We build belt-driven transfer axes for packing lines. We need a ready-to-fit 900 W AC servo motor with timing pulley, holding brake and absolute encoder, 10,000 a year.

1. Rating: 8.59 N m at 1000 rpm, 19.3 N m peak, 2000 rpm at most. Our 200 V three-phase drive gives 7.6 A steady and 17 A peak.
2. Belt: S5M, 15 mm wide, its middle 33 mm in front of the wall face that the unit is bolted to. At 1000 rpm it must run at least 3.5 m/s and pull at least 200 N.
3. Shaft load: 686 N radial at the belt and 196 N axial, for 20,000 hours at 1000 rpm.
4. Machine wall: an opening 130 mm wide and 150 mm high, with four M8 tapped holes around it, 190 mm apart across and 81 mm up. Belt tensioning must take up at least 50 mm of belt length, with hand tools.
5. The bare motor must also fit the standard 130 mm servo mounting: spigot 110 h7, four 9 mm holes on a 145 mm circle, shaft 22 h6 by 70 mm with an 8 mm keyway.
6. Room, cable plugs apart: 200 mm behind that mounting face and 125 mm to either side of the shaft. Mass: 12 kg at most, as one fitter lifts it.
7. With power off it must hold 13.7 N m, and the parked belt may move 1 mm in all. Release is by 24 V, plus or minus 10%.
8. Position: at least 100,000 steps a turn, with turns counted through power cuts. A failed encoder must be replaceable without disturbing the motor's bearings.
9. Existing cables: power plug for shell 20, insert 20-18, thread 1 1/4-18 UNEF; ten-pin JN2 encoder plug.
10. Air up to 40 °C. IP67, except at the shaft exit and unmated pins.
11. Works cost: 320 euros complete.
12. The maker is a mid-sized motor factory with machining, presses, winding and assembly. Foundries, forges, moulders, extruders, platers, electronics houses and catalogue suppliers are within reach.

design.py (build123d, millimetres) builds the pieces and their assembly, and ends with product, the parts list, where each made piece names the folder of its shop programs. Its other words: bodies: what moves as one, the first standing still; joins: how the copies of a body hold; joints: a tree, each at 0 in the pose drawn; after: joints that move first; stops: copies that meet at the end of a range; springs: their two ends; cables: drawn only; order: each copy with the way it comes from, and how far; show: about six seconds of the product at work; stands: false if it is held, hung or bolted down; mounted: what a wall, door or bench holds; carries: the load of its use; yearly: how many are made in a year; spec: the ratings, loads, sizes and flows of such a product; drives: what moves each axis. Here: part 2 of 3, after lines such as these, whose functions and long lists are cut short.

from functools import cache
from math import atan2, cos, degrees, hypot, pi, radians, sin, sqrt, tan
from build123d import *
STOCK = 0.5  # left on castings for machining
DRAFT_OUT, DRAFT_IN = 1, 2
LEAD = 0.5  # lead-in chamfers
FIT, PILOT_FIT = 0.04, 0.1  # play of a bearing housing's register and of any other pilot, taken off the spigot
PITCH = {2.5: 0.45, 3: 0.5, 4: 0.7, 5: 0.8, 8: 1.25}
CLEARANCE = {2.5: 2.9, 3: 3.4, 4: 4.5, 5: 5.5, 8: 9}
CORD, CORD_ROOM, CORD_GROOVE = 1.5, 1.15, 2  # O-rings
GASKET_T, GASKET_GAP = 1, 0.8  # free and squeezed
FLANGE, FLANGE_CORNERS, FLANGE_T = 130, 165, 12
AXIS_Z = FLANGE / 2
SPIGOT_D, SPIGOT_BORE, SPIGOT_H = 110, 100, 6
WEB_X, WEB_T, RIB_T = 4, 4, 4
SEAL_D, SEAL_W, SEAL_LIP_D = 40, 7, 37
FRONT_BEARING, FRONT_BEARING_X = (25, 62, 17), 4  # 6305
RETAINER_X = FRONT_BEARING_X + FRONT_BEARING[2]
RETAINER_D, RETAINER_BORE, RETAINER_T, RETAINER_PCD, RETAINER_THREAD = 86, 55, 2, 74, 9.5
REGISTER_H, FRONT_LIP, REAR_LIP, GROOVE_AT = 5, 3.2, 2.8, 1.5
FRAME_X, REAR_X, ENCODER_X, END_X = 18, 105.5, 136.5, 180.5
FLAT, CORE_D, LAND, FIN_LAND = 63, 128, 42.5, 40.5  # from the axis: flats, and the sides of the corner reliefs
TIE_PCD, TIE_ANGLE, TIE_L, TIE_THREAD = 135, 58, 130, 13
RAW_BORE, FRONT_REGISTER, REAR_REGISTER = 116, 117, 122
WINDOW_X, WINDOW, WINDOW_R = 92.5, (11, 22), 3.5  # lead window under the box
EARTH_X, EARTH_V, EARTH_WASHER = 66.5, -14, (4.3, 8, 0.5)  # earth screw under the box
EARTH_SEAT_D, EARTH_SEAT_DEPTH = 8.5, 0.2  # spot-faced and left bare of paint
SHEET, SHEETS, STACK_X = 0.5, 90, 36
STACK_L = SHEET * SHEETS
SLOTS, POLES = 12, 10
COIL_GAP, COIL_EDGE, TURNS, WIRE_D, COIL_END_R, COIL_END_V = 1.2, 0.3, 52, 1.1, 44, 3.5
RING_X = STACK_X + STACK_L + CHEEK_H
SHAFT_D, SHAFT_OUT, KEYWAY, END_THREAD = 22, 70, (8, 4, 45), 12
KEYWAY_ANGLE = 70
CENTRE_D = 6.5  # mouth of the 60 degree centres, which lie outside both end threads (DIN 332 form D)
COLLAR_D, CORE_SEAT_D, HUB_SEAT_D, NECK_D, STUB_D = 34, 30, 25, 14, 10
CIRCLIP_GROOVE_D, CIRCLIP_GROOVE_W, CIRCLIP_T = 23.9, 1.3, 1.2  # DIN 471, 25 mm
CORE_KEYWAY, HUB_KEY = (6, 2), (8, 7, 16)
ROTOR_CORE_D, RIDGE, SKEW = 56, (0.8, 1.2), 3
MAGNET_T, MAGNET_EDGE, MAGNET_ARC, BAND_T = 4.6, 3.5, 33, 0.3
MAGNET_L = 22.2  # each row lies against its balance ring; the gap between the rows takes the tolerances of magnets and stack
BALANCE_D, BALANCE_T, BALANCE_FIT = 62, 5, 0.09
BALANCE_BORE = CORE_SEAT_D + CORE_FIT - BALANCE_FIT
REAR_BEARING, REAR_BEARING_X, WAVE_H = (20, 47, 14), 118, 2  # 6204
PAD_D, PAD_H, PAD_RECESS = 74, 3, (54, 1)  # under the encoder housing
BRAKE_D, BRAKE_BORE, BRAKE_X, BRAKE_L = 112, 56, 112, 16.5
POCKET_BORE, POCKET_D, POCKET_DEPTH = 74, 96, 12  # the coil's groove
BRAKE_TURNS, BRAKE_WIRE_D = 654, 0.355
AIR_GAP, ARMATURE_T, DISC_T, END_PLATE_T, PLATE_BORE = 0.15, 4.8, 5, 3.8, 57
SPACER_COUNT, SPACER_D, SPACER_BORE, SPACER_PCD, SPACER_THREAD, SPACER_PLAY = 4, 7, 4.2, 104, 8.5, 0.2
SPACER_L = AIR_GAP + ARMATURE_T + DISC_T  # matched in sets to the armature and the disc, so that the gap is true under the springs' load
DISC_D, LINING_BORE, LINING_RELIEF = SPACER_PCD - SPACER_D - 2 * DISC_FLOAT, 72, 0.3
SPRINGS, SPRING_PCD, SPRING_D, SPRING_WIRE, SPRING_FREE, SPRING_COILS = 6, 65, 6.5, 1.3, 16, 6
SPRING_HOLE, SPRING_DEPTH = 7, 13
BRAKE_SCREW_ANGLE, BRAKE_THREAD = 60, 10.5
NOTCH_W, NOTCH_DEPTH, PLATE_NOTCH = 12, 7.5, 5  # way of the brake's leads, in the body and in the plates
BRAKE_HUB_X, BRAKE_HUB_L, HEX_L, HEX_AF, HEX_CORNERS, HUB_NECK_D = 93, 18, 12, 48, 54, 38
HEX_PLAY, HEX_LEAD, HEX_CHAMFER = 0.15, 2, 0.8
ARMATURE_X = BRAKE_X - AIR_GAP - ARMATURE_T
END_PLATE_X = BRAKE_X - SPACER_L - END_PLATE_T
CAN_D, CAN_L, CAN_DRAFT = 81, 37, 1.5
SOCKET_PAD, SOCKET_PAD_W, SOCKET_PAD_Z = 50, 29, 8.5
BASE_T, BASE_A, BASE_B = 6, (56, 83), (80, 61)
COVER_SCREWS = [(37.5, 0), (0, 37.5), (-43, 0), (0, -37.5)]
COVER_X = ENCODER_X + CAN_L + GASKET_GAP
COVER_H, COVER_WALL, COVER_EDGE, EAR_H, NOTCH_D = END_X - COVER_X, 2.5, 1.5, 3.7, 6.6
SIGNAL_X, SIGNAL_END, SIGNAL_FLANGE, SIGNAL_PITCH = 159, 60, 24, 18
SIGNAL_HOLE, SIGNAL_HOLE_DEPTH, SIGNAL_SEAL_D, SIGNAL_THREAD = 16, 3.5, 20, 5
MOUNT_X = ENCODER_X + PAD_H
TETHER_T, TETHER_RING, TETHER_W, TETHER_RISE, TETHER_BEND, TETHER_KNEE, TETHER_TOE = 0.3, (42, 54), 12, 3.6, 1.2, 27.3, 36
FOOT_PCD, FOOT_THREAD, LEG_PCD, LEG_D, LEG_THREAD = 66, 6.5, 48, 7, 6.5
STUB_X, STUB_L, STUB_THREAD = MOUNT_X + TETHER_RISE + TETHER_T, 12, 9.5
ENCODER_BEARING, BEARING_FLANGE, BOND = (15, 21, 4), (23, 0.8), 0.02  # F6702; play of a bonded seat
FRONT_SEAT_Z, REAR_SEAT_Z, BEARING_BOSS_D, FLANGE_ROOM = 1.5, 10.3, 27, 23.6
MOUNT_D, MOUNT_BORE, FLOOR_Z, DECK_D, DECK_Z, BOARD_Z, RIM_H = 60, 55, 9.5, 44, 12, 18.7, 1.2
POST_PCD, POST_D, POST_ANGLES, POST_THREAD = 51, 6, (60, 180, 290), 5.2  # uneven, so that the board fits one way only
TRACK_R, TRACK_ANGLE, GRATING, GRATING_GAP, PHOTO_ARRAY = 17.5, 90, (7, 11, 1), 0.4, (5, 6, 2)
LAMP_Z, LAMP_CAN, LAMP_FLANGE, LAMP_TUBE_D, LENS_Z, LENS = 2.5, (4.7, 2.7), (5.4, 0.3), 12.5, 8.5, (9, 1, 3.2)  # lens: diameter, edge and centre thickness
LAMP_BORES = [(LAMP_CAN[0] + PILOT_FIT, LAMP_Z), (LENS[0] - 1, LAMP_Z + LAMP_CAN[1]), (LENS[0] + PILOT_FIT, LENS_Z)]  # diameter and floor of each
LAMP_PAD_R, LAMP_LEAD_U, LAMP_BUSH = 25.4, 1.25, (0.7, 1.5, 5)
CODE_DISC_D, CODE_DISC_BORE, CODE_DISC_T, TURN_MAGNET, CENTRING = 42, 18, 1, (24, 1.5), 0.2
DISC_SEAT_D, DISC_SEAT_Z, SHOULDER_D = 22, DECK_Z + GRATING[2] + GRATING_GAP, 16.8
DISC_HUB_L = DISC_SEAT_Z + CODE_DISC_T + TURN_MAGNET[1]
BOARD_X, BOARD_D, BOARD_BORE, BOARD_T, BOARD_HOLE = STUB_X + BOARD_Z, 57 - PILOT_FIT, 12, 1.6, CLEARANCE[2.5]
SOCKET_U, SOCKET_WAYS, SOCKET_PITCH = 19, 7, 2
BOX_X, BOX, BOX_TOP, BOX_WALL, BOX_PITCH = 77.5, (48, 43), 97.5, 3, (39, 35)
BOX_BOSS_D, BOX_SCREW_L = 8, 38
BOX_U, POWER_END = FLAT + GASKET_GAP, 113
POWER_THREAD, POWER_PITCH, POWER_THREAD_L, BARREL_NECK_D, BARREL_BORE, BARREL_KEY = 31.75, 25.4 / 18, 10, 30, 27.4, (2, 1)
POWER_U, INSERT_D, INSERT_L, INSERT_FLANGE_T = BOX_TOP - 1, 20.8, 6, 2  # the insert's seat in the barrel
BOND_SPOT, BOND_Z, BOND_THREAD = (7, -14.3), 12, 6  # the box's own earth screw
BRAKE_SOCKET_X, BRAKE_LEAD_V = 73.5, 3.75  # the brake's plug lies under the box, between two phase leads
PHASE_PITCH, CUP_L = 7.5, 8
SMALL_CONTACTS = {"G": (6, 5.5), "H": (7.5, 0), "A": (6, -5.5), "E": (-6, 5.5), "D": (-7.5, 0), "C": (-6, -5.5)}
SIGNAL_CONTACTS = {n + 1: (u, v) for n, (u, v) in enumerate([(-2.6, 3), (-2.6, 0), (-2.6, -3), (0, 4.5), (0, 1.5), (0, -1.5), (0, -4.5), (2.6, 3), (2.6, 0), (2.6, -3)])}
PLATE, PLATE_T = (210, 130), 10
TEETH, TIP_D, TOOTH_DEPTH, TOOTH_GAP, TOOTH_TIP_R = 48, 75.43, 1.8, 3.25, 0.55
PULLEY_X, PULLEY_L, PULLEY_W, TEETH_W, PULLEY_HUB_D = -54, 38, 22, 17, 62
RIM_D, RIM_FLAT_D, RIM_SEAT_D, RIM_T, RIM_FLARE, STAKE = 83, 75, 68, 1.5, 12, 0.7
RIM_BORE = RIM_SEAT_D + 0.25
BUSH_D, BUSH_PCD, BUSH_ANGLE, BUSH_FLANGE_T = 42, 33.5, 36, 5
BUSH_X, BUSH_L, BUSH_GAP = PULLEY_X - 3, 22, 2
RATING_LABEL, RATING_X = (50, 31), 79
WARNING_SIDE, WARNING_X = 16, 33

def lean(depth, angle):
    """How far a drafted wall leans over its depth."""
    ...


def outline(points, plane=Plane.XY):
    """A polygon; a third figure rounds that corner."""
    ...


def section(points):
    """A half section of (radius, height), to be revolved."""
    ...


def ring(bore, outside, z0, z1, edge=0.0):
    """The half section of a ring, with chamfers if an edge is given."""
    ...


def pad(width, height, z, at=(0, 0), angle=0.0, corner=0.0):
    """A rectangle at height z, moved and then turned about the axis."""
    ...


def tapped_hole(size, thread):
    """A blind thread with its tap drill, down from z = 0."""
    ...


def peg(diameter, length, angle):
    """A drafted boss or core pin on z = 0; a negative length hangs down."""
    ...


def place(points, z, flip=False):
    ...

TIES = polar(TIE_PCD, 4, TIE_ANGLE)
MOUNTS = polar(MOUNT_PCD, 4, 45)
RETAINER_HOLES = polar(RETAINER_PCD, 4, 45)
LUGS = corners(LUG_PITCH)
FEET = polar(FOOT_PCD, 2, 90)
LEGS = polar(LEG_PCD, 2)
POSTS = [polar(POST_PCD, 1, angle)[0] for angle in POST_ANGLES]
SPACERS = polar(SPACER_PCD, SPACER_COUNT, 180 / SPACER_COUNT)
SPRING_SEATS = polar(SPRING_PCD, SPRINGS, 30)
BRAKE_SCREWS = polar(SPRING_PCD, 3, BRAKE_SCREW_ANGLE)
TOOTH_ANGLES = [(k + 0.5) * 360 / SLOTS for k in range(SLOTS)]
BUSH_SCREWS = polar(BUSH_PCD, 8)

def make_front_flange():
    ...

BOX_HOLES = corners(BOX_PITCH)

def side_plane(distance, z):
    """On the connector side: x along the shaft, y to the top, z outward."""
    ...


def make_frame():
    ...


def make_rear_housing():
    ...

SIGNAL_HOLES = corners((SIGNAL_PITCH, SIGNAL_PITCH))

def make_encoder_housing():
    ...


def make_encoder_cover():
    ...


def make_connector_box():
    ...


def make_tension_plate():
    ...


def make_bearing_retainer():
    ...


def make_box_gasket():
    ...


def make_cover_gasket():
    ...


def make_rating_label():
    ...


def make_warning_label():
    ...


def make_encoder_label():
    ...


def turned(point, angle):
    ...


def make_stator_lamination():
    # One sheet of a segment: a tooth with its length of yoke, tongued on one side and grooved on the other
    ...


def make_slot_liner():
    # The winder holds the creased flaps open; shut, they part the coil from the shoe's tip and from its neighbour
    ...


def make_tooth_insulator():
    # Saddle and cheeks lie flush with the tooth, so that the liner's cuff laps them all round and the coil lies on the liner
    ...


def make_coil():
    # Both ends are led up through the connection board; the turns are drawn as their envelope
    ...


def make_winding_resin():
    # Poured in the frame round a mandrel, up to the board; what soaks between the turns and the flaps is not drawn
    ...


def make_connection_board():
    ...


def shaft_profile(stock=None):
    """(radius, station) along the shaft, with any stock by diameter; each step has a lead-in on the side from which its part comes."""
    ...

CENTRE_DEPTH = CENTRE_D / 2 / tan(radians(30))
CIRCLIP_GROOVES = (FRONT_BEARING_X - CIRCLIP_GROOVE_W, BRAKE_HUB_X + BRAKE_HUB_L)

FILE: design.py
# Keyways: width, floor, and the stations of the cutter's centre
KEYWAYS = [(KEYWAY[0], SHAFT_D / 2 - KEYWAY[1], -SHAFT_OUT - 6, KEYWAY[2] - SHAFT_OUT - KEYWAY[0] / 2),
           (CORE_KEYWAY[0], CORE_SEAT_D / 2 - CORE_KEYWAY[1], STACK_X - 0.5, BRAKE_HUB_X + 4),
           (HUB_KEY[0], HUB_SEAT_D / 2 - KEYWAY[1], BRAKE_HUB_X + (BRAKE_HUB_L - HUB_KEY[2] + HUB_KEY[0]) / 2, BRAKE_HUB_X + (BRAKE_HUB_L + HUB_KEY[2] - HUB_KEY[0]) / 2)]


def make_shaft():
    with BuildPart() as shaft:
        revolve(section([(0, -SHAFT_OUT), *shaft_profile(), (0, STUB_X + STUB_L)]))
        for z in CIRCLIP_GROOVES:
            revolve(ring(CIRCLIP_GROOVE_D, CORE_SEAT_D, z, z + CIRCLIP_GROOVE_W), mode=Mode.SUBTRACT)
        for width, floor, start, end in KEYWAYS:
            with BuildSketch(Plane.YZ.offset(floor)):
                with Locations((0, (start + end) / 2)):
                    SlotCenterToCenter(end - start, width, rotation=90)
            extrude(amount=10, mode=Mode.SUBTRACT)
        for z, flip, size, thread in ((-SHAFT_OUT, True, 5, END_THREAD), (STUB_X + STUB_L, False, 4, STUB_THREAD)):
            with Locations(place([(0, 0)], z, flip)):
                Cone(0, CENTRE_D / 2, CENTRE_DEPTH, align=(Align.CENTER, Align.CENTER, Align.MAX), mode=Mode.SUBTRACT)
                add(tapped_hole(size, thread), mode=Mode.SUBTRACT)
    return shaft.part


def make_rotor_lamination():
    # The ridges lie half the skew off the key, so that a turned-over sheet places the second row of magnets
    with BuildPart() as lamination:
        with BuildSketch():
            Circle(ROTOR_CORE_D / 2)
            with PolarLocations(ROTOR_CORE_D / 2, POLES, (360 / POLES + SKEW) / 2):
                Rectangle(2 * RIDGE[0], RIDGE[1])
            Circle(CORE_SEAT_D / 2, mode=Mode.SUBTRACT)
            with Locations((CORE_SEAT_D / 2, 0)):
                Rectangle(2 * (CORE_KEYWAY[1] - 0.3), CORE_KEYWAY[0] - 0.1)
        extrude(amount=SHEET)
    return lamination.part


def make_magnet():
    inner = ROTOR_CORE_D / 2
    edge = lambda radius, side: turned((radius, 0), side * MAGNET_ARC / 2)
    with BuildPart() as magnet:
        with BuildSketch():
            with BuildLine():
                ThreePointArc(edge(inner, -1), (inner, 0), edge(inner, 1))
                ThreePointArc(edge(inner + MAGNET_EDGE, -1), (inner + MAGNET_T, 0), edge(inner + MAGNET_EDGE, 1))
                for side in (-1, 1):
                    Line(edge(inner, side), edge(inner + MAGNET_EDGE, side))
            make_face()
        extrude(amount=MAGNET_L)
    return magnet.part


def make_plain_ring(bore, outside, length, edge=0.0):
    with BuildPart() as piece:
        revolve(ring(bore, outside, 0, length, edge))
    return piece.part


def make_magnet_band():
    return make_plain_ring(ROTOR_CORE_D + 2 * MAGNET_T, ROTOR_CORE_D + 2 * (MAGNET_T + BAND_T), STACK_L)


def make_balance_ring():
    return make_plain_ring(BALANCE_BORE, BALANCE_D, BALANCE_T, LEAD)


# ---- Brake
def make_brake_body():
    with BuildPart() as body:
        revolve(ring(BRAKE_BORE, BRAKE_D, 0, BRAKE_L, LEAD))
        revolve(ring(POCKET_BORE, POCKET_D, 0, POCKET_DEPTH), mode=Mode.SUBTRACT)
        extrude(pad(16, NOTCH_W, 0, (-(POCKET_D + BRAKE_D) / 4 - 2, 0)), NOTCH_DEPTH, mode=Mode.SUBTRACT)
        with BuildSketch():
            with Locations(SPRING_SEATS):
                Circle(SPRING_HOLE / 2)
        extrude(amount=SPRING_DEPTH, mode=Mode.SUBTRACT)
        with Locations(place(SPACERS, 0, flip=True)):
            add(tapped_hole(4, SPACER_THREAD), mode=Mode.SUBTRACT)
        with Locations(place(BRAKE_SCREWS, BRAKE_L)):
            add(tapped_hole(4, BRAKE_THREAD), mode=Mode.SUBTRACT)
    return body.part


def make_brake_coil():
    # Potted in the groove and drawn as the envelope of its turns
    return make_plain_ring(POCKET_BORE + 0.2, POCKET_D - 0.2, POCKET_DEPTH - 0.5)


def brake_plate_outline(notch):
    """A ring with notches for the spacers or their screws, and one for the leads."""
    with BuildSketch() as plate:
        Circle(BRAKE_D / 2)
        Circle(PLATE_BORE / 2, mode=Mode.SUBTRACT)
        with PolarLocations(SPACER_PCD / 2 + 5, SPACER_COUNT, 180 / SPACER_COUNT):
            SlotCenterToCenter(10, notch, mode=Mode.SUBTRACT)
        with Locations((-BRAKE_D / 2, 0)):
            RectangleRounded(2 * PLATE_NOTCH, NOTCH_W, 2.5, mode=Mode.SUBTRACT)
    return plate.sketch


def make_armature():
    with BuildPart() as armature:
        extrude(brake_plate_outline(SPACER_D + SPACER_PLAY), ARMATURE_T)
    return armature.part


def make_end_plate():
    with BuildPart() as plate:
        extrude(brake_plate_outline(CLEARANCE[4]), END_PLATE_T)
    return plate.part


def make_brake_spacer():
    return make_plain_ring(SPACER_BORE, SPACER_D, SPACER_L)


def make_brake_spring():
    # The coils are drawn as a tube of their fitted length
    return make_plain_ring(SPRING_D - 2 * SPRING_WIRE, SPRING_D, SPRING_DEPTH + AIR_GAP)


HEX_CORNER_R = (HEX_AF / cos(pi / 6) - HEX_CORNERS) / 2 / (1 / cos(pi / 6) - 1)


def hexagon(play=0.0, z=0.0):
    with BuildSketch(Plane.XY.offset(z)) as sketch:
        RegularPolygon((HEX_AF + play) / 2, 6, major_radius=False)
        fillet(sketch.vertices(), HEX_CORNER_R + play / 2)
    return sketch.sketch


@cache
def friction_disc_moulding(stock):
    # Only the outer ring of each face bears; the hexagon is pressed small and milled to size without draft
    land, outside = LINING_BORE / 2, DISC_D / 2
    with BuildPart() as disc:
        revolve(section([(0, LINING_RELIEF), (land - LINING_RELIEF, LINING_RELIEF), (land + stock, -stock), (outside + lean(stock, DRAFT_OUT), -stock),
                         (outside - lean(DISC_T + stock, DRAFT_OUT), DISC_T + stock), (land + stock, DISC_T + stock), (land - LINING_RELIEF, DISC_T - LINING_RELIEF), (0, DISC_T - LINING_RELIEF)]))
        extrude(hexagon(-STOCK, DISC_T), -DISC_T, taper=DRAFT_OUT, mode=Mode.SUBTRACT)
    return disc.part


def make_friction_disc():
    wide, low, high = HEX_PLAY + 2 * HEX_CHAMFER, LINING_RELIEF, DISC_T - LINING_RELIEF
    with BuildPart() as disc:
        add(friction_disc_moulding(0))
        loft([hexagon(wide, low), hexagon(HEX_PLAY, low + HEX_CHAMFER), hexagon(HEX_PLAY, high - HEX_CHAMFER), hexagon(wide, high)], ruled=True, mode=Mode.SUBTRACT)
    return disc.part


HUB_KEYWAY_TOP = HUB_SEAT_D / 2 + HUB_KEY[1] - KEYWAY[1] + 0.3
HUB_NOSE = [(HEX_AF / 2 - LEAD, BRAKE_HUB_L), (HEX_CORNERS / 2 + LEAD, BRAKE_HUB_L - HEX_LEAD)]  # finds the friction disc as the rear end goes on


def make_brake_hub():
    with BuildPart() as hub:
        extrude(hexagon(z=BRAKE_HUB_L - HEX_L), HEX_L)
        Cylinder(HUB_NECK_D / 2, BRAKE_HUB_L, align=(Align.CENTER, Align.CENTER, Align.MIN))
        revolve(section([(0, 0), (HUB_SEAT_D / 2 + LEAD, 0), (HUB_SEAT_D / 2, LEAD), (HUB_SEAT_D / 2, BRAKE_HUB_L), (0, BRAKE_HUB_L)]), mode=Mode.SUBTRACT)
        revolve(section([*HUB_NOSE, (HUB_NOSE[1][0], BRAKE_HUB_L)]), mode=Mode.SUBTRACT)
        extrude(pad(HUB_KEYWAY_TOP, HUB_KEY[0] + FIT, 0, (HUB_KEYWAY_TOP / 2, 0)), BRAKE_HUB_L, mode=Mode.SUBTRACT)
    return hub.part


# ---- Encoder
SHOULDER_Z, JOURNAL_D, NOSE_SEAT_D = REAR_SEAT_Z + BEARING_FLANGE[1], ENCODER_BEARING[0] - BOND, CODE_DISC_BORE - CENTRING
ENCODER_HUB_NOSE = [(NOSE_SEAT_D / 2 - 0.3, DISC_HUB_L), (NOSE_SEAT_D / 2, DISC_HUB_L - 0.3), (NOSE_SEAT_D / 2, DISC_SEAT_Z), (DISC_SEAT_D / 2, DISC_SEAT_Z)]
ENCODER_HUB_JOURNAL = [(JOURNAL_D / 2 - 0.3, 0), (JOURNAL_D / 2, 0.3), (JOURNAL_D / 2, SHOULDER_Z), (SHOULDER_D / 2, SHOULDER_Z), (SHOULDER_D / 2, SHOULDER_Z + LEAD), (DISC_SEAT_D / 2, SHOULDER_Z + LEAD)]
ENCODER_HUB_BORE = [(STUB_D / 2 + 0.3, 0), (STUB_D / 2, 0.3), (STUB_D / 2, STUB_L + 0.3), (CLEARANCE[4] / 2, STUB_L + 0.3)]


def make_encoder_hub():
    with BuildPart() as hub:
        revolve(section([*ENCODER_HUB_NOSE, *ENCODER_HUB_JOURNAL[::-1], *ENCODER_HUB_BORE, (CLEARANCE[4] / 2, DISC_HUB_L)]))
    return hub.part


RIM_Z, BEARING_BORE, BOARD_PILOT_D = BOARD_Z + RIM_H, ENCODER_BEARING[1] + BOND, BOARD_D + PILOT_FIT
LAMP_SPOT = turned((TRACK_R, 0), TRACK_ANGLE)
LAMP_LEADS = [(side * LAMP_LEAD_U, LAMP_PAD_R) for side in (-1, 1)]
# Board seat, grating deck and bearing seats are turned in one chucking, so that nothing outside the encoder sets its gap
BOARD_SEAT = [(BOARD_PILOT_D / 2 + 0.3, RIM_Z), (BOARD_PILOT_D / 2, RIM_Z - 0.3), (BOARD_PILOT_D / 2, BOARD_Z), (DECK_D / 2, BOARD_Z)]
DECK = [(DECK_D / 2, DECK_Z), (FLANGE_ROOM / 2, DECK_Z)]
BEARING_SEAT = [(FLANGE_ROOM / 2, REAR_SEAT_Z), (BEARING_BORE / 2 + 0.3, REAR_SEAT_Z), (BEARING_BORE / 2, REAR_SEAT_Z - 0.3), (BEARING_BORE / 2, FRONT_SEAT_Z)]


@cache
def encoder_base_casting():
    floor, top, foot = DECK_Z + STOCK, RIM_Z + STOCK, FRONT_SEAT_Z - STOCK
    outside, inside, boss, bore = MOUNT_D / 2, MOUNT_BORE / 2, BEARING_BOSS_D / 2, BEARING_BORE / 2
    with BuildPart() as casting:
        revolve(section([(bore - 0.7, foot), (boss, foot), (boss + 0.3, FLOOR_Z, 1), (outside, FLOOR_Z), (outside - 0.2, top), (inside + 0.3, top), (inside, floor, 1), (bore - 0.3, floor)]))
        with Locations(place(POSTS, floor)):
            add(peg(POST_D + 0.4, BOARD_Z + STOCK - floor, DRAFT_IN))
        with Locations(place(LEGS, FLOOR_Z)):
            add(peg(LEG_D + 0.7, -STOCK - FLOOR_Z, DRAFT_IN))
        for angle in (0, 180):
            extrude(pad(LEG_PCD / 2 - boss + 1.5, RIB_T - 1, FLOOR_Z, ((LEG_PCD / 2 + boss - 1.5) / 2, 0), angle), LAMP_Z - FLOOR_Z, taper=3)
        with Locations((*LAMP_SPOT, FLOOR_Z)):
            add(peg(LAMP_TUBE_D, LAMP_Z - FLOOR_Z, DRAFT_IN))
        with Locations((*LAMP_SPOT, floor)):
            add(peg(LAMP_BORES[1][0] - STOCK, LAMP_BORES[1][1] + STOCK - floor, DRAFT_IN), mode=Mode.SUBTRACT)
    return casting.part


def make_encoder_base():
    far = MOUNT_D
    with BuildPart() as base:
        add(encoder_base_casting())
        revolve(section([(0, far), (far, far), (far, RIM_Z), *BOARD_SEAT, *DECK, *BEARING_SEAT, (0, FRONT_SEAT_Z)]), mode=Mode.SUBTRACT)
        revolve(section([(0, -far), (far, -far), (far, 0), (BEARING_BOSS_D / 2 + 1, 0), (BEARING_BOSS_D / 2 + 1, FRONT_SEAT_Z), (BEARING_BORE / 2 + 0.3, FRONT_SEAT_Z),
                         (BEARING_BORE / 2, FRONT_SEAT_Z + 0.3), (0, FRONT_SEAT_Z + 0.3)]), mode=Mode.SUBTRACT)
        for diameter, floor in LAMP_BORES:
            with Locations((*LAMP_SPOT, DECK_Z)):
                Hole(diameter / 2, DECK_Z - floor)
        with Locations(LAMP_LEADS):
            Hole(LAMP_BUSH[1] / 2)
        with Locations(place(POSTS, BOARD_Z)):
            add(tapped_hole(2.5, POST_THREAD), mode=Mode.SUBTRACT)
        with Locations(place(LEGS, 0, flip=True)):
            add(tapped_hole(2.5, LEG_THREAD), mode=Mode.SUBTRACT)
    return base.part


TETHER_WEB, TETHER_CORNER = TETHER_KNEE + TETHER_BEND, 4


def make_encoder_tether():
    # Stiff in torsion, it gives along the shaft and across it; it lies on z = 0 and its two feet hang below
    t, r, web, low = TETHER_T, TETHER_BEND, TETHER_WEB, -TETHER_RISE
    ear = [(TETHER_RING[0] / 2, 0), (web, 0, r), (web, low, r + t), (TETHER_TOE, low), (TETHER_TOE, low + t), (web + t, low + t, r), (web + t, t, r + t), (TETHER_RING[0] / 2, t)]
    with BuildPart() as tether:
        for angle in (90, 270):
            extrude(outline(ear, Plane.XZ.rotated((0, 0, angle))), TETHER_W / 2, both=True)
        extrude(pad(TETHER_W, 2 * TETHER_TOE, low, corner=TETHER_CORNER), TETHER_RISE + t, mode=Mode.INTERSECT)
        revolve(ring(*TETHER_RING, 0, t))
        with Locations(LEGS):
            Hole(CLEARANCE[2.5] / 2)
        with Locations(FEET):
            Hole(CLEARANCE[3] / 2)
    return tether.part


def make_encoder_board():
    with BuildPart() as board:
        revolve(ring(BOARD_BORE, BOARD_D, 0, BOARD_T))
        with Locations(POSTS):
            Hole(BOARD_HOLE / 2)
    return board.part


def make_block(size):
    with BuildPart() as block:
        extrude(pad(*size[:2], 0), size[2])
    return block.part


def make_lamp():
    (can, high), (flange, thick) = LAMP_CAN, LAMP_FLANGE
    with BuildPart() as lamp:
        revolve(section([(0, -thick), (flange / 2, -thick), (flange / 2, 0), (can / 2, 0), (can / 2, high, 0.3), (0, high)]))
        with BuildSketch(Plane.XY.offset(-thick)):
            with Locations((-LAMP_LEAD_U, 0), (LAMP_LEAD_U, 0)):
                Circle(0.25)
        extrude(amount=-1)
    return lamp.part


def make_lens():
    # The lamp's chip lies in its focus; the asphere is drawn as a sphere
    diameter, edge, centre = LENS
    radius = (diameter ** 2 / 4 + (centre - edge) ** 2) / (2 * (centre - edge))
    with BuildPart() as lens:
        Cylinder(diameter / 2, centre, align=(Align.CENTER, Align.CENTER, Align.MIN))
        with Locations((0, 0, centre - radius)):
            Sphere(radius, mode=Mode.INTERSECT)
    return lens.part


SOCKET_T, SOCKET_H, PLUG_Z, PLUG_H, PLUG_GRIP = 4.5, 6, 1.5, 6.5, 0.06  # JST PH


def socket_width(ways):
    return (ways - 1) * SOCKET_PITCH + 3.9


def make_socket(ways):
    wide = socket_width(ways)
    with BuildPart() as socket:
        extrude(pad(SOCKET_T, wide, 0), SOCKET_H)
        extrude(pad(SOCKET_T - 1, wide - 1, PLUG_Z), SOCKET_H, mode=Mode.SUBTRACT)
        extrude(pad(2, 0.4 * wide, PLUG_Z, (SOCKET_T / 2, 0)), SOCKET_H, mode=Mode.SUBTRACT)
    return socket.part


def make_plug(ways):
    wide = socket_width(ways)
    with BuildPart() as plug:
        extrude(pad(SOCKET_T - 1, wide - 1 + PLUG_GRIP, 0), PLUG_H)
        extrude(pad(1, 0.4 * wide - 0.2, 0, (SOCKET_T / 2 - 0.5, 0)), PLUG_H)
    return plug.part


# ---- Receptacles
POWER_L, SIGNAL_L, SIGNAL_FLANGE_T = POWER_END - POWER_U, SIGNAL_END - SOCKET_PAD, 2.5
PHASE_SET_BACK, SMALL_SET_BACK = 3.5, 6  # of the pins' tips, from the barrel's mouth
PHASE_CONTACTS = {"F": (0, PHASE_PITCH), "I": (0, 0), "B": (0, -PHASE_PITCH)}


def make_power_receptacle():
    # The insert, which lies on the ledge in the box's barrel; crimped contacts snap into it from behind
    body, flange = INSERT_D / 2, (BARREL_BORE - PILOT_FIT) / 2
    with BuildPart() as insert:
        revolve(section([(0, -INSERT_L), (body - LEAD, -INSERT_L), (body, LEAD - INSERT_L), (body, 0), (flange, 0), (flange, INSERT_FLANGE_T), (0, INSERT_FLANGE_T)]))
        extrude(pad(2 * BARREL_KEY[1] + PILOT_FIT, BARREL_KEY[0] + PILOT_FIT, 0, (BARREL_BORE / 2, 0)), INSERT_FLANGE_T, mode=Mode.SUBTRACT)
        with Locations(list(PHASE_CONTACTS.values())):
            Hole(2.4 / 2)
        with Locations(list(SMALL_CONTACTS.values())):
            Hole(1.6 / 2)
    return insert.part


def make_signal_receptacle():
    r = SIGNAL_HOLE / 2
    with BuildPart() as shell:
        extrude(pad(SIGNAL_FLANGE, SIGNAL_FLANGE, 0, corner=1.5), SIGNAL_FLANGE_T)
        revolve(section([(0, LEAD - SIGNAL_HOLE_DEPTH), (r - 0.1, LEAD - SIGNAL_HOLE_DEPTH), (r - 0.1, SIGNAL_L - 4), (r - 0.6, SIGNAL_L - 4), (r - 0.6, SIGNAL_L - 2.5), (r - 0.1, SIGNAL_L - 2.5), (r - 0.1, SIGNAL_L - 0.5), (r - 0.6, SIGNAL_L),
                         (r - 1.5, SIGNAL_L), (r - 1.5, SIGNAL_FLANGE_T + 1), (0, SIGNAL_FLANGE_T + 1)]))
        with Locations(SIGNAL_HOLES):
            Hole(CLEARANCE[2.5] / 2)
        with Locations(list(SIGNAL_CONTACTS.values())):
            Hole(1 / 2)
    return shell.part


def make_contact(diameter, length):
    with BuildPart() as contact:
        revolve(section([(0, -CUP_L), (diameter / 2, -CUP_L), (diameter / 2, length, 0.4 * diameter), (0, length)]))
    return contact.part


TERMINAL_T, TERMINAL_L, TERMINAL_BARREL = 0.8, 11, 1.8


def make_ring_terminal():
    with BuildPart() as terminal:
        with BuildSketch():
            Circle(4)
            Rectangle(TERMINAL_L, 3.4, align=(Align.MIN, Align.CENTER))
            Circle(4.3 / 2, mode=Mode.SUBTRACT)
        extrude(amount=TERMINAL_T)
        with BuildSketch(Plane.YZ.offset(TERMINAL_L)):
            with Locations((0, TERMINAL_BARREL)):
                Circle(1.7)
        extrude(amount=-5)
    return terminal.part


# ---- Pulley and locking bush
TEETH_Z = (PULLEY_W - TEETH_W) / 2


@cache
def toothed_section():
    """Round grooves for the S5M belt."""
    with BuildSketch() as toothed:
        Circle(TIP_D / 2)
        with PolarLocations(TIP_D / 2 - TOOTH_DEPTH + TOOTH_GAP / 2, TEETH):
            Circle(TOOTH_GAP / 2, mode=Mode.SUBTRACT)
        fillet([v for v in toothed.vertices() if abs(hypot(v.X, v.Y) - TIP_D / 2) < 0.01], TOOTH_TIP_R)
    return toothed.sketch


def pulley_profile(stake):
    """(radius, height) along the outside, clear of the teeth; the seats' ends are staked over the flanges."""
    seat, clear, back = RIM_SEAT_D / 2, RIM_D / 2, PULLEY_W - TEETH_Z
    return [(seat + stake, 0), (seat + stake, TEETH_Z - RIM_T), (seat, TEETH_Z - RIM_T), (seat, TEETH_Z), (clear, TEETH_Z), (clear, back), (seat, back), (seat, back + RIM_T),
            (seat + stake, back + RIM_T), (seat + stake, PULLEY_W), (PULLEY_HUB_D / 2, PULLEY_W), (PULLEY_HUB_D / 2, PULLEY_L - LEAD), (PULLEY_HUB_D / 2 - LEAD, PULLEY_L)]


def make_pulley(stake=STAKE):
    with BuildPart() as pulley:
        extrude(toothed_section(), PULLEY_L)
        revolve(section([*dict.fromkeys(pulley_profile(stake)), (BUSH_D / 2, PULLEY_L), (BUSH_D / 2, LEAD), (BUSH_D / 2 + LEAD, 0)]), mode=Mode.INTERSECT)
    return pulley.part


def rim_face(inner, outer, lift):
    """A face of the dished flange, from one radius to another."""
    knee = RIM_FLAT_D / 2 - lift * tan(radians(RIM_FLARE / 2))
    return [(inner, lift), (knee, lift, 6 - lift), (outer, lift + lean(outer - knee, RIM_FLARE))]


def make_pulley_flange():
    bore = RIM_BORE / 2
    with BuildPart() as flange:
        revolve(section(rim_face(bore, RIM_D / 2, 0) + rim_face(bore, RIM_D / 2, RIM_T)[::-1]))
    return flange.part


BUSH_TAPER = [(13.8, BUSH_FLANGE_T), (12.2, BUSH_L)]


def make_bush_cone():
    with BuildPart() as bush:
        revolve(section([(SHAFT_D / 2 - 0.005, 0), (BUSH_D / 2 - 0.6, 0), (BUSH_D / 2 - 0.2, 0.4), (BUSH_D / 2 - 0.2, BUSH_FLANGE_T), *BUSH_TAPER, (SHAFT_D / 2 - 0.005, BUSH_L)]))
        with Locations(BUSH_SCREWS):
            Hole(4.3 / 2)
        with PolarLocations(BUSH_PCD / 2 + 1, 2, 67.5):  # jacking holes
            Hole(3 / 2)
        extrude(pad(BUSH_D, 1, 0, (BUSH_D / 2, 0), 157.5), BUSH_L, mode=Mode.SUBTRACT)
    return bush.part


def make_bush_ring():
    (r0, z0), (r1, z1) = BUSH_TAPER
    with BuildPart() as bush:
        revolve(section([(r0 + (r1 - r0) * BUSH_GAP / (z1 - z0), z0 + BUSH_GAP), (BUSH_D / 2, z0 + BUSH_GAP), (BUSH_D / 2, z1), (r1, z1)]))
        with Locations(BUSH_SCREWS):
            Hole(4 / 2)
        extrude(pad(BUSH_D, 1, 0, (BUSH_D / 2, 0), 157.5), BUSH_L, mode=Mode.SUBTRACT)
    return bush.part


# ---- Standard parts
def shank(size, length):
    tip = min(0.12 * size, 0.6)
    return [(0, -length), (size / 2 - tip, -length), (size / 2, tip - length), (size / 2, 0)]

@cache
def make_cap_screw(size, length):
    head, key = {4: (7, 3), 5: (8.5, 4), 8: (13, 6)}[size]
    with BuildPart() as screw:
        revolve(section([*shank(size, length), (head / 2, 0), (head / 2, 0.9 * size), (head / 2 - 0.09 * size, size), (0, size)]))
        with BuildSketch(Plane.XY.offset(size)):
            RegularPolygon(key / 2, 6, major_radius=False)
        extrude(amount=-0.55 * size, mode=Mode.SUBTRACT)
    return screw.part


@cache
def make_button_screw(length):
    with BuildPart() as screw:
        revolve(section([*shank(4, length), (3.8, 0), (3.8, 0.35), (3, 1.55, 2), (1.6, 2.2), (0, 2.2)]))
        with BuildSketch(Plane.XY.offset(2.2)):
            RegularPolygon(2.5 / 2, 6, major_radius=False)
        extrude(amount=-1.3, mode=Mode.SUBTRACT)
    return screw.part


@cache
def make_pan_screw(size, length):
    head, high = {2.5: (5, 2.1), 3: (5.6, 2.4), 4: (8, 3.1)}[size]
    with BuildPart() as screw:
        revolve(section([*shank(size, length), (head / 2, 0), (head / 2, high, 0.55 * high), (0, high)]))
        for angle in (0, 90):
            extrude(pad(0.5 * head, 0.22 * size, high, angle=angle), -0.6 * high, mode=Mode.SUBTRACT)
    return screw.part


def ball_track(bearing, play=0.0):
    """The room that a bearing's balls sweep."""
    bore, outside, width = bearing
    with BuildSketch(Plane.XZ) as track:
        with Locations(((bore + outside) / 4, width / 2)):
            Circle(0.15 * (outside - bore) + play)
    return track.sketch


def make_inner_ring(bearing):
    bore, outside, width = bearing
    with BuildPart() as bearing_ring:
        revolve(ring(bore, bore + 0.32 * (outside - bore), 0, width))
        revolve(ball_track(bearing, 0.02), mode=Mode.SUBTRACT)
    return bearing_ring.part


def make_outer_ring(bearing, flange=None):
    # Its balls and seals are drawn as part of it
    bore, outside, width = bearing
    seal, land = (bore + 0.32 * (outside - bore)) / 2 + 0.05, (outside - 0.25 * (outside - bore)) / 2
    with BuildPart() as bearing_ring:
        revolve(section([(seal, 0.3), (land, 0.3), (land, 0), (outside / 2, 0), (outside / 2, width), (land, width), (land, width - 0.3), (seal, width - 0.3)]))
        revolve(ball_track(bearing))
        if flange:
            revolve(ring(2 * land, flange[0], 0, flange[1]))
    return bearing_ring.part


def make_shaft_seal():
    lip, r = SHAFT_D / 2, SEAL_D / 2
    with BuildPart() as seal:
        revolve(section([(lip + 0.5, 0), (r, 0), (r, SEAL_W), (r - 1.5, SEAL_W), (r - 1.5, 1.5), (lip + 2, 1.5), (lip + 2, SEAL_W - 1), (lip + 0.8, SEAL_W - 1), (lip, SEAL_W - 2), (lip, SEAL_W - 2.5), (lip + 0.5, 3)]))
    return seal.part


def make_o_ring(bore):
    with BuildPart() as o_ring:
        Torus((bore + CORD) / 2, CORD / 2)
    return o_ring.part


def make_circlip():
    r = CIRCLIP_GROOVE_D / 2
    with BuildPart() as circlip:
        with BuildSketch():
            with Locations((-0.6, 0)):
                Circle(r + 2.4)
            with Locations((r + 2.2, -3), (r + 2.2, 3)):
                Circle(2.2)
                Circle(1, mode=Mode.SUBTRACT)
            Circle(r, mode=Mode.SUBTRACT)
            add(pad(8, 2, 0, (r + 2, 0)), mode=Mode.SUBTRACT)
        extrude(amount=CIRCLIP_T)
    return circlip.part


def make_wave_spring():
    # Three waves, drawn a tenth into each face that it presses on
    thick, swing = 0.5, WAVE_H / 2 - 0.15
    with BuildPart() as spring:
        for angle in range(35, 390, 10):
            with BuildSketch(Plane.XZ.rotated((0, 0, angle))):
                with Locations((REAR_BEARING[1] / 2 - 1.9, WAVE_H / 2 + swing * cos(radians(3 * angle)))):
                    Rectangle(3, thick)
        loft()
    return spring.part


def make_grommet():
    wall, lip = 0.8, 5.2
    with BuildPart() as grommet:
        extrude(pad(WINDOW[0] + wall, WINDOW[1] + 3, 0, corner=WINDOW_R + wall), 1)
        extrude(pad(*WINDOW, 0, corner=WINDOW_R), -lip)
        extrude(pad(WINDOW[0], WINDOW[1] + 1.2, -lip, corner=WINDOW_R), -wall)
        extrude(pad(WINDOW[0] - 2 * wall, WINDOW[1] - 2 * wall, 1, corner=WINDOW_R - wall), -2 * lip, mode=Mode.SUBTRACT)
    return grommet.part


def make_hub_key():
    with BuildPart() as key:
        with BuildSketch(Plane.YZ):
            SlotOverall(HUB_KEY[2], HUB_KEY[0], rotation=90)
        extrude(amount=HUB_KEY[1])
    return key.part


# ---- Places
def at(x, angle=0.0, spot=(0, 0), flip=False):
    """On the shaft's axis at a station, turned about it, moved across it, and facing forward if flipped."""
    return Plane((x, 0, AXIS_Z), x_dir=(0, 1, 0), z_dir=(1, 0, 0)).location * Rot(0, 0, angle) * Pos(*spot) * Rot(180 * flip, 0, 0)


def beside(distance, x, spot=(0, 0)):
    """On the connector side, facing outward."""
    return at(x) * side_plane(distance, 0).location * Pos(*spot)


def point(x, u=0.0, v=0.0):
    return [x, u, AXIS_Z + v]


def copies(name, count, first=1):
    return [f"{name}-{n}" for n in range(first, first + count)]


STACK_MID, STACK_END = STACK_X + STACK_L / 2, STACK_X + STACK_L
ROW = SHEETS // 2
CODE_DISC_X = STUB_X + DISC_SEAT_Z
SQUEEZE = (GASKET_T - GASKET_GAP) / 2
MAGNET_ROWS = [(STACK_X, SKEW / 2), (STACK_END - MAGNET_L, -SKEW / 2)]
ENCODER_BEARINGS = [at(STUB_X + FRONT_SEAT_Z - BEARING_FLANGE[1]), at(STUB_X + SHOULDER_Z, flip=True)]
# The bare earth seats of frame and box; each terminal points to where its lead goes
BOND_ANGLE = degrees(atan2(SMALL_CONTACTS["D"][1] - BOND_SPOT[1], SMALL_CONTACTS["D"][0] - BOND_SPOT[0]))
EARTH_SEATS = [beside(FLAT - EARTH_SEAT_DEPTH, EARTH_X, (0, EARTH_V)) * Rot(0, 0, 90), beside(BOX_U + BOND_Z, BOX_X, BOND_SPOT) * Rot(0, 0, BOND_ANGLE) * Rot(180, 0, 0)]
BRAKE_SOCKET = at(BRAKE_SOCKET_X, 180, (FLAT + SOCKET_T / 2, -BRAKE_LEAD_V))

if __name__ == "__main__":
    stator_sheet, rotor_sheet, liner, insulator, coil, magnet = make_stator_lamination(), make_rotor_lamination(), make_slot_liner(), make_tooth_insulator(), make_coil(), make_magnet()
    balance_ring, circlip, spacer, spring, pulley_flange = make_balance_ring(), make_circlip(), make_brake_spacer(), make_brake_spring(), make_pulley_flange()
    outer_ring, inner_ring, earth_washer, terminal = make_outer_ring(ENCODER_BEARING, BEARING_FLANGE), make_inner_ring(ENCODER_BEARING), make_plain_ring(*EARTH_WASHER), make_ring_terminal()
    phase_contact, small_contact, signal_contact = make_contact(2.4, POWER_L - PHASE_SET_BACK), make_contact(1.6, POWER_L - SMALL_SET_BACK), make_contact(1, SIGNAL_L - 1.5)
    assembly = Compound(children=[
        at(0) * make_front_flange(),  # Front flange-1
        at(FRAME_X) * make_frame(),  # Frame-1
        at(REAR_X) * make_rear_housing(),  # Rear housing-1
        *[at(ENCODER_X, 0, p) * make_cap_screw(5, TIE_L) for p in TIES],  # Tie bolt
        at(FRAME_X + GROOVE_AT + CORD_GROOVE / 2) * make_o_ring(FRONT_REGISTER - 2 * CORD),  # Front O-ring-1
        at(REAR_X - GROOVE_AT - CORD_GROOVE / 2) * make_o_ring(REAR_REGISTER - 2 * CORD),  # Rear O-ring-1
        at(-SPIGOT_H) * make_shaft_seal(),  # Shaft seal-1
        at(FRONT_BEARING_X) * make_outer_ring(FRONT_BEARING),  # Front bearing outer ring-1
        at(FRONT_BEARING_X) * make_inner_ring(FRONT_BEARING),  # Front bearing inner ring-1
        at(RETAINER_X) * make_bearing_retainer(),  # Bearing retainer-1
        *[at(RETAINER_X + RETAINER_T, 0, p) * make_button_screw(10) for p in RETAINER_HOLES],  # Retainer screw
        at(REAR_BEARING_X) * make_outer_ring(REAR_BEARING),  # Rear bearing outer ring-1
        at(REAR_BEARING_X) * make_inner_ring(REAR_BEARING),  # Rear bearing inner ring-1
        at(REAR_BEARING_X + REAR_BEARING[2]) * make_wave_spring(),  # Wave spring-1
        *[at(STACK_X + k * SHEET, a) * stator_sheet for a in TOOTH_ANGLES for k in range(SHEETS)],  # Stator lamination
        *[at(STACK_MID, a, flip=flip) * liner for a in TOOTH_ANGLES for flip in (False, True)],  # Slot liner
        *[at(x, a, flip=x == STACK_X) * insulator for x in (STACK_X, STACK_END) for a in TOOTH_ANGLES],  # Tooth insulator
        *[at(STACK_MID, a) * coil for a in TOOTH_ANGLES],  # Coil
        at(RING_X) * make_connection_board(),  # Connection board-1
        at(STACK_MID) * make_winding_resin(),  # Winding resin-1
        at(0, KEYWAY_ANGLE) * make_shaft(),  # Shaft-1
        *[at(STACK_X + (k + (k >= ROW)) * SHEET, KEYWAY_ANGLE, flip=k >= ROW) * rotor_sheet for k in range(SHEETS)],  # Rotor lamination
        *[at(x, KEYWAY_ANGLE + skew + k * 360 / POLES) * magnet for x, skew in MAGNET_ROWS for k in range(POLES)],  # Magnet
        at(STACK_X) * make_magnet_band(),  # Magnet band-1
        *[at(x) * balance_ring for x in (STACK_X - BALANCE_T, STACK_END)],  # Balance ring
        *[at(x, KEYWAY_ANGLE) * circlip for x in (FRONT_BEARING_X - CIRCLIP_T, BRAKE_HUB_X + BRAKE_HUB_L)],  # Circlip
        at(BRAKE_HUB_X + BRAKE_HUB_L / 2, KEYWAY_ANGLE, (KEYWAYS[2][1], 0)) * make_hub_key(),  # Hub key-1
        at(BRAKE_HUB_X, KEYWAY_ANGLE) * make_brake_hub(),  # Brake hub-1
        at(ARMATURE_X - DISC_T, KEYWAY_ANGLE) * make_friction_disc(),  # Friction disc-1
        at(BRAKE_X) * make_brake_body(),  # Brake body-1
        at(BRAKE_X + 0.5) * make_brake_coil(),  # Brake coil-1
        *[at(BRAKE_X - AIR_GAP, 0, p) * spring for p in SPRING_SEATS],  # Brake spring
        at(ARMATURE_X) * make_armature(),  # Armature-1
        *[at(BRAKE_X - SPACER_L, 0, p) * spacer for p in SPACERS],  # Brake spacer
        at(END_PLATE_X) * make_end_plate(),  # End plate-1
        *[at(END_PLATE_X, 0, p, True) * make_button_screw(20) for p in SPACERS],  # End plate screw
        *[at(MOUNT_X, 0, p) * make_cap_screw(4, 20) for p in BRAKE_SCREWS],  # Brake screw
        at(STUB_X) * make_encoder_base(),  # Encoder base-1
        at(STUB_X - TETHER_T) * make_encoder_tether(),  # Encoder tether-1
        *[at(STUB_X - TETHER_T, 0, p, True) * make_pan_screw(2.5, 6) for p in LEGS],  # Tether screw
        *[at(MOUNT_X + TETHER_T, 0, p) * make_pan_screw(3, 6) for p in FEET],  # Base screw
        *[seat * outer_ring for seat in ENCODER_BEARINGS],  # Encoder bearing outer ring
        *[seat * inner_ring for seat in ENCODER_BEARINGS],  # Encoder bearing inner ring
        at(STUB_X + LAMP_Z, 0, LAMP_SPOT) * make_lamp(),  # Encoder LED-1
        *[at(STUB_X + FLOOR_Z - 1, 0, p) * make_plain_ring(*LAMP_BUSH) for p in LAMP_LEADS],  # Lead bush
        at(STUB_X + LENS_Z, 0, LAMP_SPOT) * make_lens(),  # Collimating lens-1
        at(STUB_X + DECK_Z, TRACK_ANGLE, (TRACK_R, 0)) * make_block(GRATING),  # Grating-1
        at(STUB_X) * make_encoder_hub(),  # Encoder hub-1
        at(CODE_DISC_X) * make_plain_ring(CODE_DISC_BORE, CODE_DISC_D, CODE_DISC_T),  # Code disc-1
        at(CODE_DISC_X + CODE_DISC_T) * make_plain_ring(CODE_DISC_BORE, *TURN_MAGNET),  # Turn magnet-1
        at(STUB_X + DISC_HUB_L) * make_cap_screw(4, 12),  # Hub screw-1
        at(BOARD_X) * make_encoder_board(),  # Encoder board-1
        at(BOARD_X - PHOTO_ARRAY[2], TRACK_ANGLE, (TRACK_R, 0)) * make_block(PHOTO_ARRAY),  # Photodiode array-1
        *[at(BOARD_X + BOARD_T, 0, p) * make_pan_screw(2.5, 6) for p in POSTS],  # Board screw
        at(BOARD_X + BOARD_T, 0, (SOCKET_U, 0)) * make_socket(SOCKET_WAYS),  # Harness socket-1
        at(BOARD_X + BOARD_T + PLUG_Z, 0, (SOCKET_U, 0)) * make_plug(SOCKET_WAYS),  # Harness plug-1
        at(ENCODER_X + CORD_ROOM / 2) * make_o_ring(PAD_D),  # Encoder O-ring-1
        at(ENCODER_X) * make_encoder_housing(),  # Encoder housing-1
        *[at(ENCODER_X + BASE_T, 0, p) * make_pan_screw(3, 10) for p in LUGS],  # Lug screw
        beside(SOCKET_PAD - CORD_ROOM / 2, SIGNAL_X) * make_o_ring(SIGNAL_HOLE),  # Receptacle O-ring-1
        beside(SOCKET_PAD, SIGNAL_X) * make_signal_receptacle(),  # Encoder receptacle-1
        *[beside(SOCKET_PAD, SIGNAL_X, p) * signal_contact for p in SIGNAL_CONTACTS.values()],  # Signal contact
        *[beside(SOCKET_PAD + SIGNAL_FLANGE_T, SIGNAL_X, p) * make_pan_screw(2.5, 6) for p in SIGNAL_HOLES],  # Receptacle screw
        at(ENCODER_X + CAN_L - SQUEEZE) * make_cover_gasket(),  # Cover gasket-1
        at(COVER_X) * make_encoder_cover(),  # Encoder cover-1
        *[at(COVER_X + EAR_H, 0, p) * make_pan_screw(3, 10) for p in COVER_SCREWS],  # Cover screw
        *[seat * earth_washer for seat in EARTH_SEATS],  # Earth washer
        *[seat * Pos(0, 0, EARTH_WASHER[2]) * terminal for seat in EARTH_SEATS],  # Earth terminal
        *[seat * Pos(0, 0, EARTH_WASHER[2] + TERMINAL_T) * make_pan_screw(4, 6) for seat in EARTH_SEATS],  # Earth screw
        BRAKE_SOCKET * make_socket(2),  # Brake socket-1
        BRAKE_SOCKET * Pos(0, 0, PLUG_Z) * make_plug(2),  # Brake plug-1
        beside(FLAT, WINDOW_X) * make_grommet(),  # Lead grommet-1
        beside(FLAT - SQUEEZE, BOX_X) * make_box_gasket(),  # Box gasket-1
        beside(BOX_U, BOX_X) * make_connector_box(),  # Connector box-1
        beside(POWER_U, BOX_X) * make_power_receptacle(),  # Power receptacle-1
        *[beside(POWER_U, BOX_X, p) * phase_contact for p in PHASE_CONTACTS.values()],  # Phase contact
        *[beside(POWER_U, BOX_X, p) * small_contact for p in SMALL_CONTACTS.values()],  # Small contact
        *[beside(BOX_TOP, BOX_X, p) * make_pan_screw(3, BOX_SCREW_L) for p in BOX_HOLES],  # Box screw
        Pos(*point(RATING_X, 0, FLAT)) * make_rating_label(),  # Rating label-1
        Pos(*point(WARNING_X, 2, FLAT)) * make_warning_label(),  # Warning label-1
        at(END_X) * make_encoder_label(),  # Encoder label-1
        at(-PLATE_T) * make_tension_plate(),  # Tension plate-1
        *[at(FLANGE_T, 0, p) * make_cap_screw(8, 25) for p in MOUNTS],  # Motor screw
        at(PULLEY_X) * make_pulley(),  # Pulley-1
        *[at(PULLEY_X + z, flip=z == TEETH_Z) * pulley_flange for z in (TEETH_Z, TEETH_Z + TEETH_W)],  # Pulley flange
        at(BUSH_X, BUSH_ANGLE) * make_bush_cone(),  # Bush cone-1
        at(BUSH_X, BUSH_ANGLE) * make_bush_ring(),  # Bush ring-1
        *[at(BUSH_X, BUSH_ANGLE, p, True) * make_cap_screw(4, 20) for p in BUSH_SCREWS],  # Bush screw
    ])

# ---- The product
BLACK = "#414144 paint"


def made(name, material, finish, **more):
    return {name: {"folder": name.lower().replace(" ", "_"), "material": material, "finish": finish, **more}}


def bought(name, what, **more):
    return {name: {"bought": what, **more}}


def male_thread(size, length, threaded):
    return {"male": True, "d": size, "pitch": PITCH[size], "from": [0, 0, threaded - length], "to": [0, 0, -length]}


POWER_UNIT = "keyed receptacle insert 20-18 for a MIL-DTL-5015 shell 20, with nine snap-in crimp pins, 250 V 23 A"
SIGNAL_UNIT = "box receptacle JN2AS10ML3, 10 pins"
BUSH_UNIT = "keyless locking bush (taper shaft clamp) 22 x 42, 255 N m"
FRONT_UNIT = "deep-groove ball bearing 6305-2RS, 25 x 62 x 17"
REAR_UNIT = "deep-groove ball bearing 6204-2RS, 20 x 47 x 14"
ENCODER_UNIT = "flanged deep-groove ball bearing F6702-ZZ, 15 x 21 x 4"

pieces = {
    **made("Front flange", "aluminium A380", BLACK),
    **made("Frame", "aluminium 6063-T6", BLACK),
    **made("Rear housing", "aluminium A380", BLACK),
    **made("Encoder housing", "aluminium A380", BLACK),
    **made("Encoder cover", "aluminium A380", BLACK),
    **made("Connector box", "aluminium A380", BLACK),
    **made("Tension plate", "mild steel S235", "blackened steel"),
    **made("Bearing retainer", "steel DC01", "zinc steel"),
    **made("Stator lamination", "electrical steel M400-50A", "steel"),
    **made("Slot liner", "PET", "white plastic"),
    **made("Tooth insulator", "PBT-GF30 V0", "#e6dfc8 plastic"),
    **made("Connection board", "FR4", "green plastic"),
    **made("Shaft", "steel C45", "steel"),
    **made("Rotor lamination", "electrical steel M400-50A", "steel"),
    **made("Balance ring", "brass C360", "brass"),
    **made("Brake body", "free-cutting steel 11SMnPb30", "zinc steel"),
    **made("Armature", "steel DC01", "zinc steel"),
    **made("End plate", "steel DC01", "zinc steel"),
    **made("Brake spacer", "stainless steel 303", "stainless steel"),
    **made("Brake spring", "spring steel", "steel"),
    **made("Friction disc", "bakelite", "#5b4a38 plastic"),  # a phenolic brake lining with a friction of 0.4 or more on steel
    **made("Brake hub", "sintered steel", "steel"),
    **made("Encoder base", "aluminium A380", "aluminium"),
    **made("Encoder tether", "stainless spring steel 301", "stainless steel", flexible=True),
    **made("Encoder hub", "aluminium 6061-T6", "aluminium"),
    **made("Encoder board", "FR4", "green plastic"),
    **made("Box gasket", "rubber NBR", "#38383a rubber"),
    **made("Cover gasket", "rubber NBR", "#38383a rubber"),
    **made("Rating label", "PET", "#dfe2e8 plastic"),
    **made("Warning label", "PET", "#d9d3a6 plastic"),
    **made("Encoder label", "PET", "#e6e2c8 plastic"),
    **made("Pulley", "aluminium 6061-T6", "aluminium", set=True),
    **made("Pulley flange", "aluminium 5052-H32", "aluminium"),
    **bought("Coil", f"enamelled copper wire {WIRE_D} mm, class F, {TURNS} turns", material="copper", finish="copper", grams=62),
    **bought("Winding resin", "mineral-filled epoxy potting resin, class F", material="epoxy", finish="#3a3028 plastic", grams=180),
    **bought("Brake coil", f"enamelled copper wire {BRAKE_WIRE_D} mm, class F, {BRAKE_TURNS} turns, brake coil 24 V 19 W", material="copper", finish="copper", grams=155),
    **bought("Magnet", f"sintered NdFeB arc magnet N42SH, 17.9 x {MAGNET_T} x {MAGNET_L}", material="neodymium", finish="nickel", grams=12.3),
    **bought("Magnet band", "aramid tape in epoxy, 0.3 mm", material="aramid", finish="#d8c26a plastic", grams=4),
    **bought("Front bearing outer ring", FRONT_UNIT, material="steel", finish="steel", grams=165),
    **bought("Front bearing inner ring", FRONT_UNIT, material="steel", finish="steel", grams=65),
    **bought("Rear bearing outer ring", REAR_UNIT, material="steel", finish="steel", grams=72),
    **bought("Rear bearing inner ring", REAR_UNIT, material="steel", finish="steel", grams=32),
    **bought("Encoder bearing outer ring", ENCODER_UNIT, material="steel", finish="steel", grams=2.6),
    **bought("Encoder bearing inner ring", ENCODER_UNIT, material="steel", finish="steel", grams=1.2),
    **bought("Wave spring", "wave spring washer for a 47 mm bore, free height 3.5, 120 N at 2", material="spring steel", finish="blackened steel", flexible=True),
    **bought("Shaft seal", "rotary shaft seal 22 x 40 x 7 NBR", material="rubber NBR", finish="black rubber", grams=9),
    **bought("Circlip", "circlip DIN 471 25 x 1.2", material="spring steel", finish="blackened steel", flexible=True),
    **bought("Hub key", "parallel key DIN 6885 A 8 x 7 x 16", material="steel", finish="steel"),
    **bought("Front O-ring", "ORING 114x1.5", material="rubber NBR"),
    **bought("Rear O-ring", "ORING 119x1.5", material="rubber NBR"),
    **bought("Encoder O-ring", "ORING 74x1.5", material="rubber NBR"),
    **bought("Receptacle O-ring", "ORING 16x1.5", material="rubber NBR"),
    **bought("Encoder LED", "point-source infrared LED 850 nm, 1.5 V 0.06 W, flat-window TO-46 can", material="steel", finish="gold", grams=0.3),
    **bought("Lead bush", "silicone sleeve 0.7 x 1.5, 5 long", material="silicone", finish="white rubber"),
    **bought("Collimating lens", "moulded glass asphere, 9 mm, focal length 7.5", material="glass", finish="clear"),
    **bought("Code disc", "chrome-on-glass code disc 42 x 18 x 1, 17 bit", material="glass", finish="clear"),
    **bought("Grating", "chrome-on-glass scanning grating 7 x 11 x 1", material="glass", finish="clear"),
    **bought("Photodiode array", "photodiode array for absolute encoders, 3.3 V", material="plastic", finish="black plastic", grams=0.2),
    # Its field at the turn counter's latches outweighs what the released brake leaks along the shaft
    **bought("Turn magnet", "bonded NdFeB ring magnet 24 x 18 x 1.5, Br 0.65 T, 150 C, two poles across its diameter", material="neodymium", finish="dark grey plastic", grams=1.8),
    **bought("Harness socket", "JST B7B-PH-K socket", material="PA6", finish="white plastic"),
    **bought("Harness plug", "JST PHR-7 keyed plug", material="PA6", finish="white plastic"),
    **bought("Brake socket", "two-way in-line socket for JST PHR-2, 2 A, with leads", material="PA6", finish="white plastic"),
    **bought("Brake plug", "JST PHR-2 keyed plug, 2 A", material="PA6", finish="white plastic"),
    **bought("Power receptacle", POWER_UNIT, material="PBT-GF30 V0", finish="#23261f plastic"),
    **bought("Phase contact", POWER_UNIT, material="brass", finish="gold"),
    **bought("Small contact", POWER_UNIT, material="brass", finish="gold"),
    **bought("Encoder receptacle", SIGNAL_UNIT, material="zinc", finish="#4c4c48 paint", grams=12),
    **bought("Signal contact", SIGNAL_UNIT, material="brass", finish="gold"),
    **bought("Earth terminal", "ring terminal M4, 1.5 mm2", material="copper", finish="tin"),
    **bought("Earth washer", "serrated lock washer DIN 6798 A 4.3", material="spring steel", finish="zinc steel"),  # drawn flat
    **bought("Lead grommet", "oval grommet for a 22 x 11 hole in a 5 mm wall", material="silicone", finish="black rubber"),
    **bought("Bush cone", BUSH_UNIT, material="steel", finish="blackened steel"),
    **bought("Bush ring", BUSH_UNIT, material="steel", finish="steel",
             threads=[{"male": False, "d": 4, "pitch": PITCH[4], "from": [*p, BUSH_FLANGE_T + BUSH_GAP], "to": [*p, BUSH_L]} for p in BUSH_SCREWS]),
    **bought("Bush screw", "ISO4762 M4x20", finish="blackened steel"),
    **bought("Tie bolt", "extra-long socket cap screw M5 x 130, class 12.9", material="steel", finish="blackened steel", threads=[male_thread(5, TIE_L, 22)]),
    **bought("Motor screw", "ISO4762 M8x25", finish="blackened steel"),
    **bought("Brake screw", "ISO4762 M4x20"),
    **bought("Hub screw", "ISO4762 M4x12"),
    **bought("Retainer screw", "ISO7380 M4x10"),
    **bought("End plate screw", "ISO7380 M4x20"),
    **bought("Base screw", "ISO7045 M3x6"),
    **bought("Tether screw", "ISO7045 M2.5x6"),
    **bought("Lug screw", "ISO7045 M3x10", finish="blackened steel"),
    **bought("Cover screw", "ISO7045 M3x10", finish="blackened steel"),
    **bought("Box screw", "pan head screw M3 x 38", material="steel", finish="blackened steel", threads=[male_thread(3, BOX_SCREW_L, BOX_SCREW_L)]),
    **bought("Receptacle screw", "ISO7045 M2.5x6", finish="blackened steel"),
    **bought("Earth screw", "ISO7045 M4x6"),
    **bought("Board screw", "ISO7045 M2.5x6"),
}

SEGMENTS = [copies("Stator lamination", SHEETS, 1 + k * SHEETS) for k in range(SLOTS)]
ROTOR_SHEETS, MAGNETS = copies("Rotor lamination", SHEETS), copies("Magnet", 2 * POLES)
LINERS, INSULATORS, COILS = copies("Slot liner", 2 * SLOTS), copies("Tooth insulator", 2 * SLOTS), copies("Coil", SLOTS)
OUTER_RINGS, INNER_RINGS = copies("Encoder bearing outer ring", 2), copies("Encoder bearing inner ring", 2)
BEARING_SEATS = [["Front bearing inner ring-1", "Shaft-1", "press"], ["Rear bearing inner ring-1", "Shaft-1", "press"]]
REAR, FRONT, UP, OUT, IN = [1, 0, 0], [-1, 0, 0], [0, 0, 1], [0, -1, 0], [0, 1, 0]

# The friction disc turns with the rotor, and also floats along its hub within the air gap
rotor = ["Shaft-1", *ROTOR_SHEETS, *MAGNETS, "Magnet band-1", *copies("Balance ring", 2), "Front bearing inner ring-1", "Rear bearing inner ring-1", *copies("Circlip", 2),
         "Hub key-1", "Brake hub-1", "Friction disc-1", "Encoder hub-1", *INNER_RINGS, "Code disc-1", "Turn magnet-1", "Hub screw-1",
         "Pulley-1", *copies("Pulley flange", 2), "Bush cone-1", "Bush ring-1", *copies("Bush screw", len(BUSH_SCREWS))]
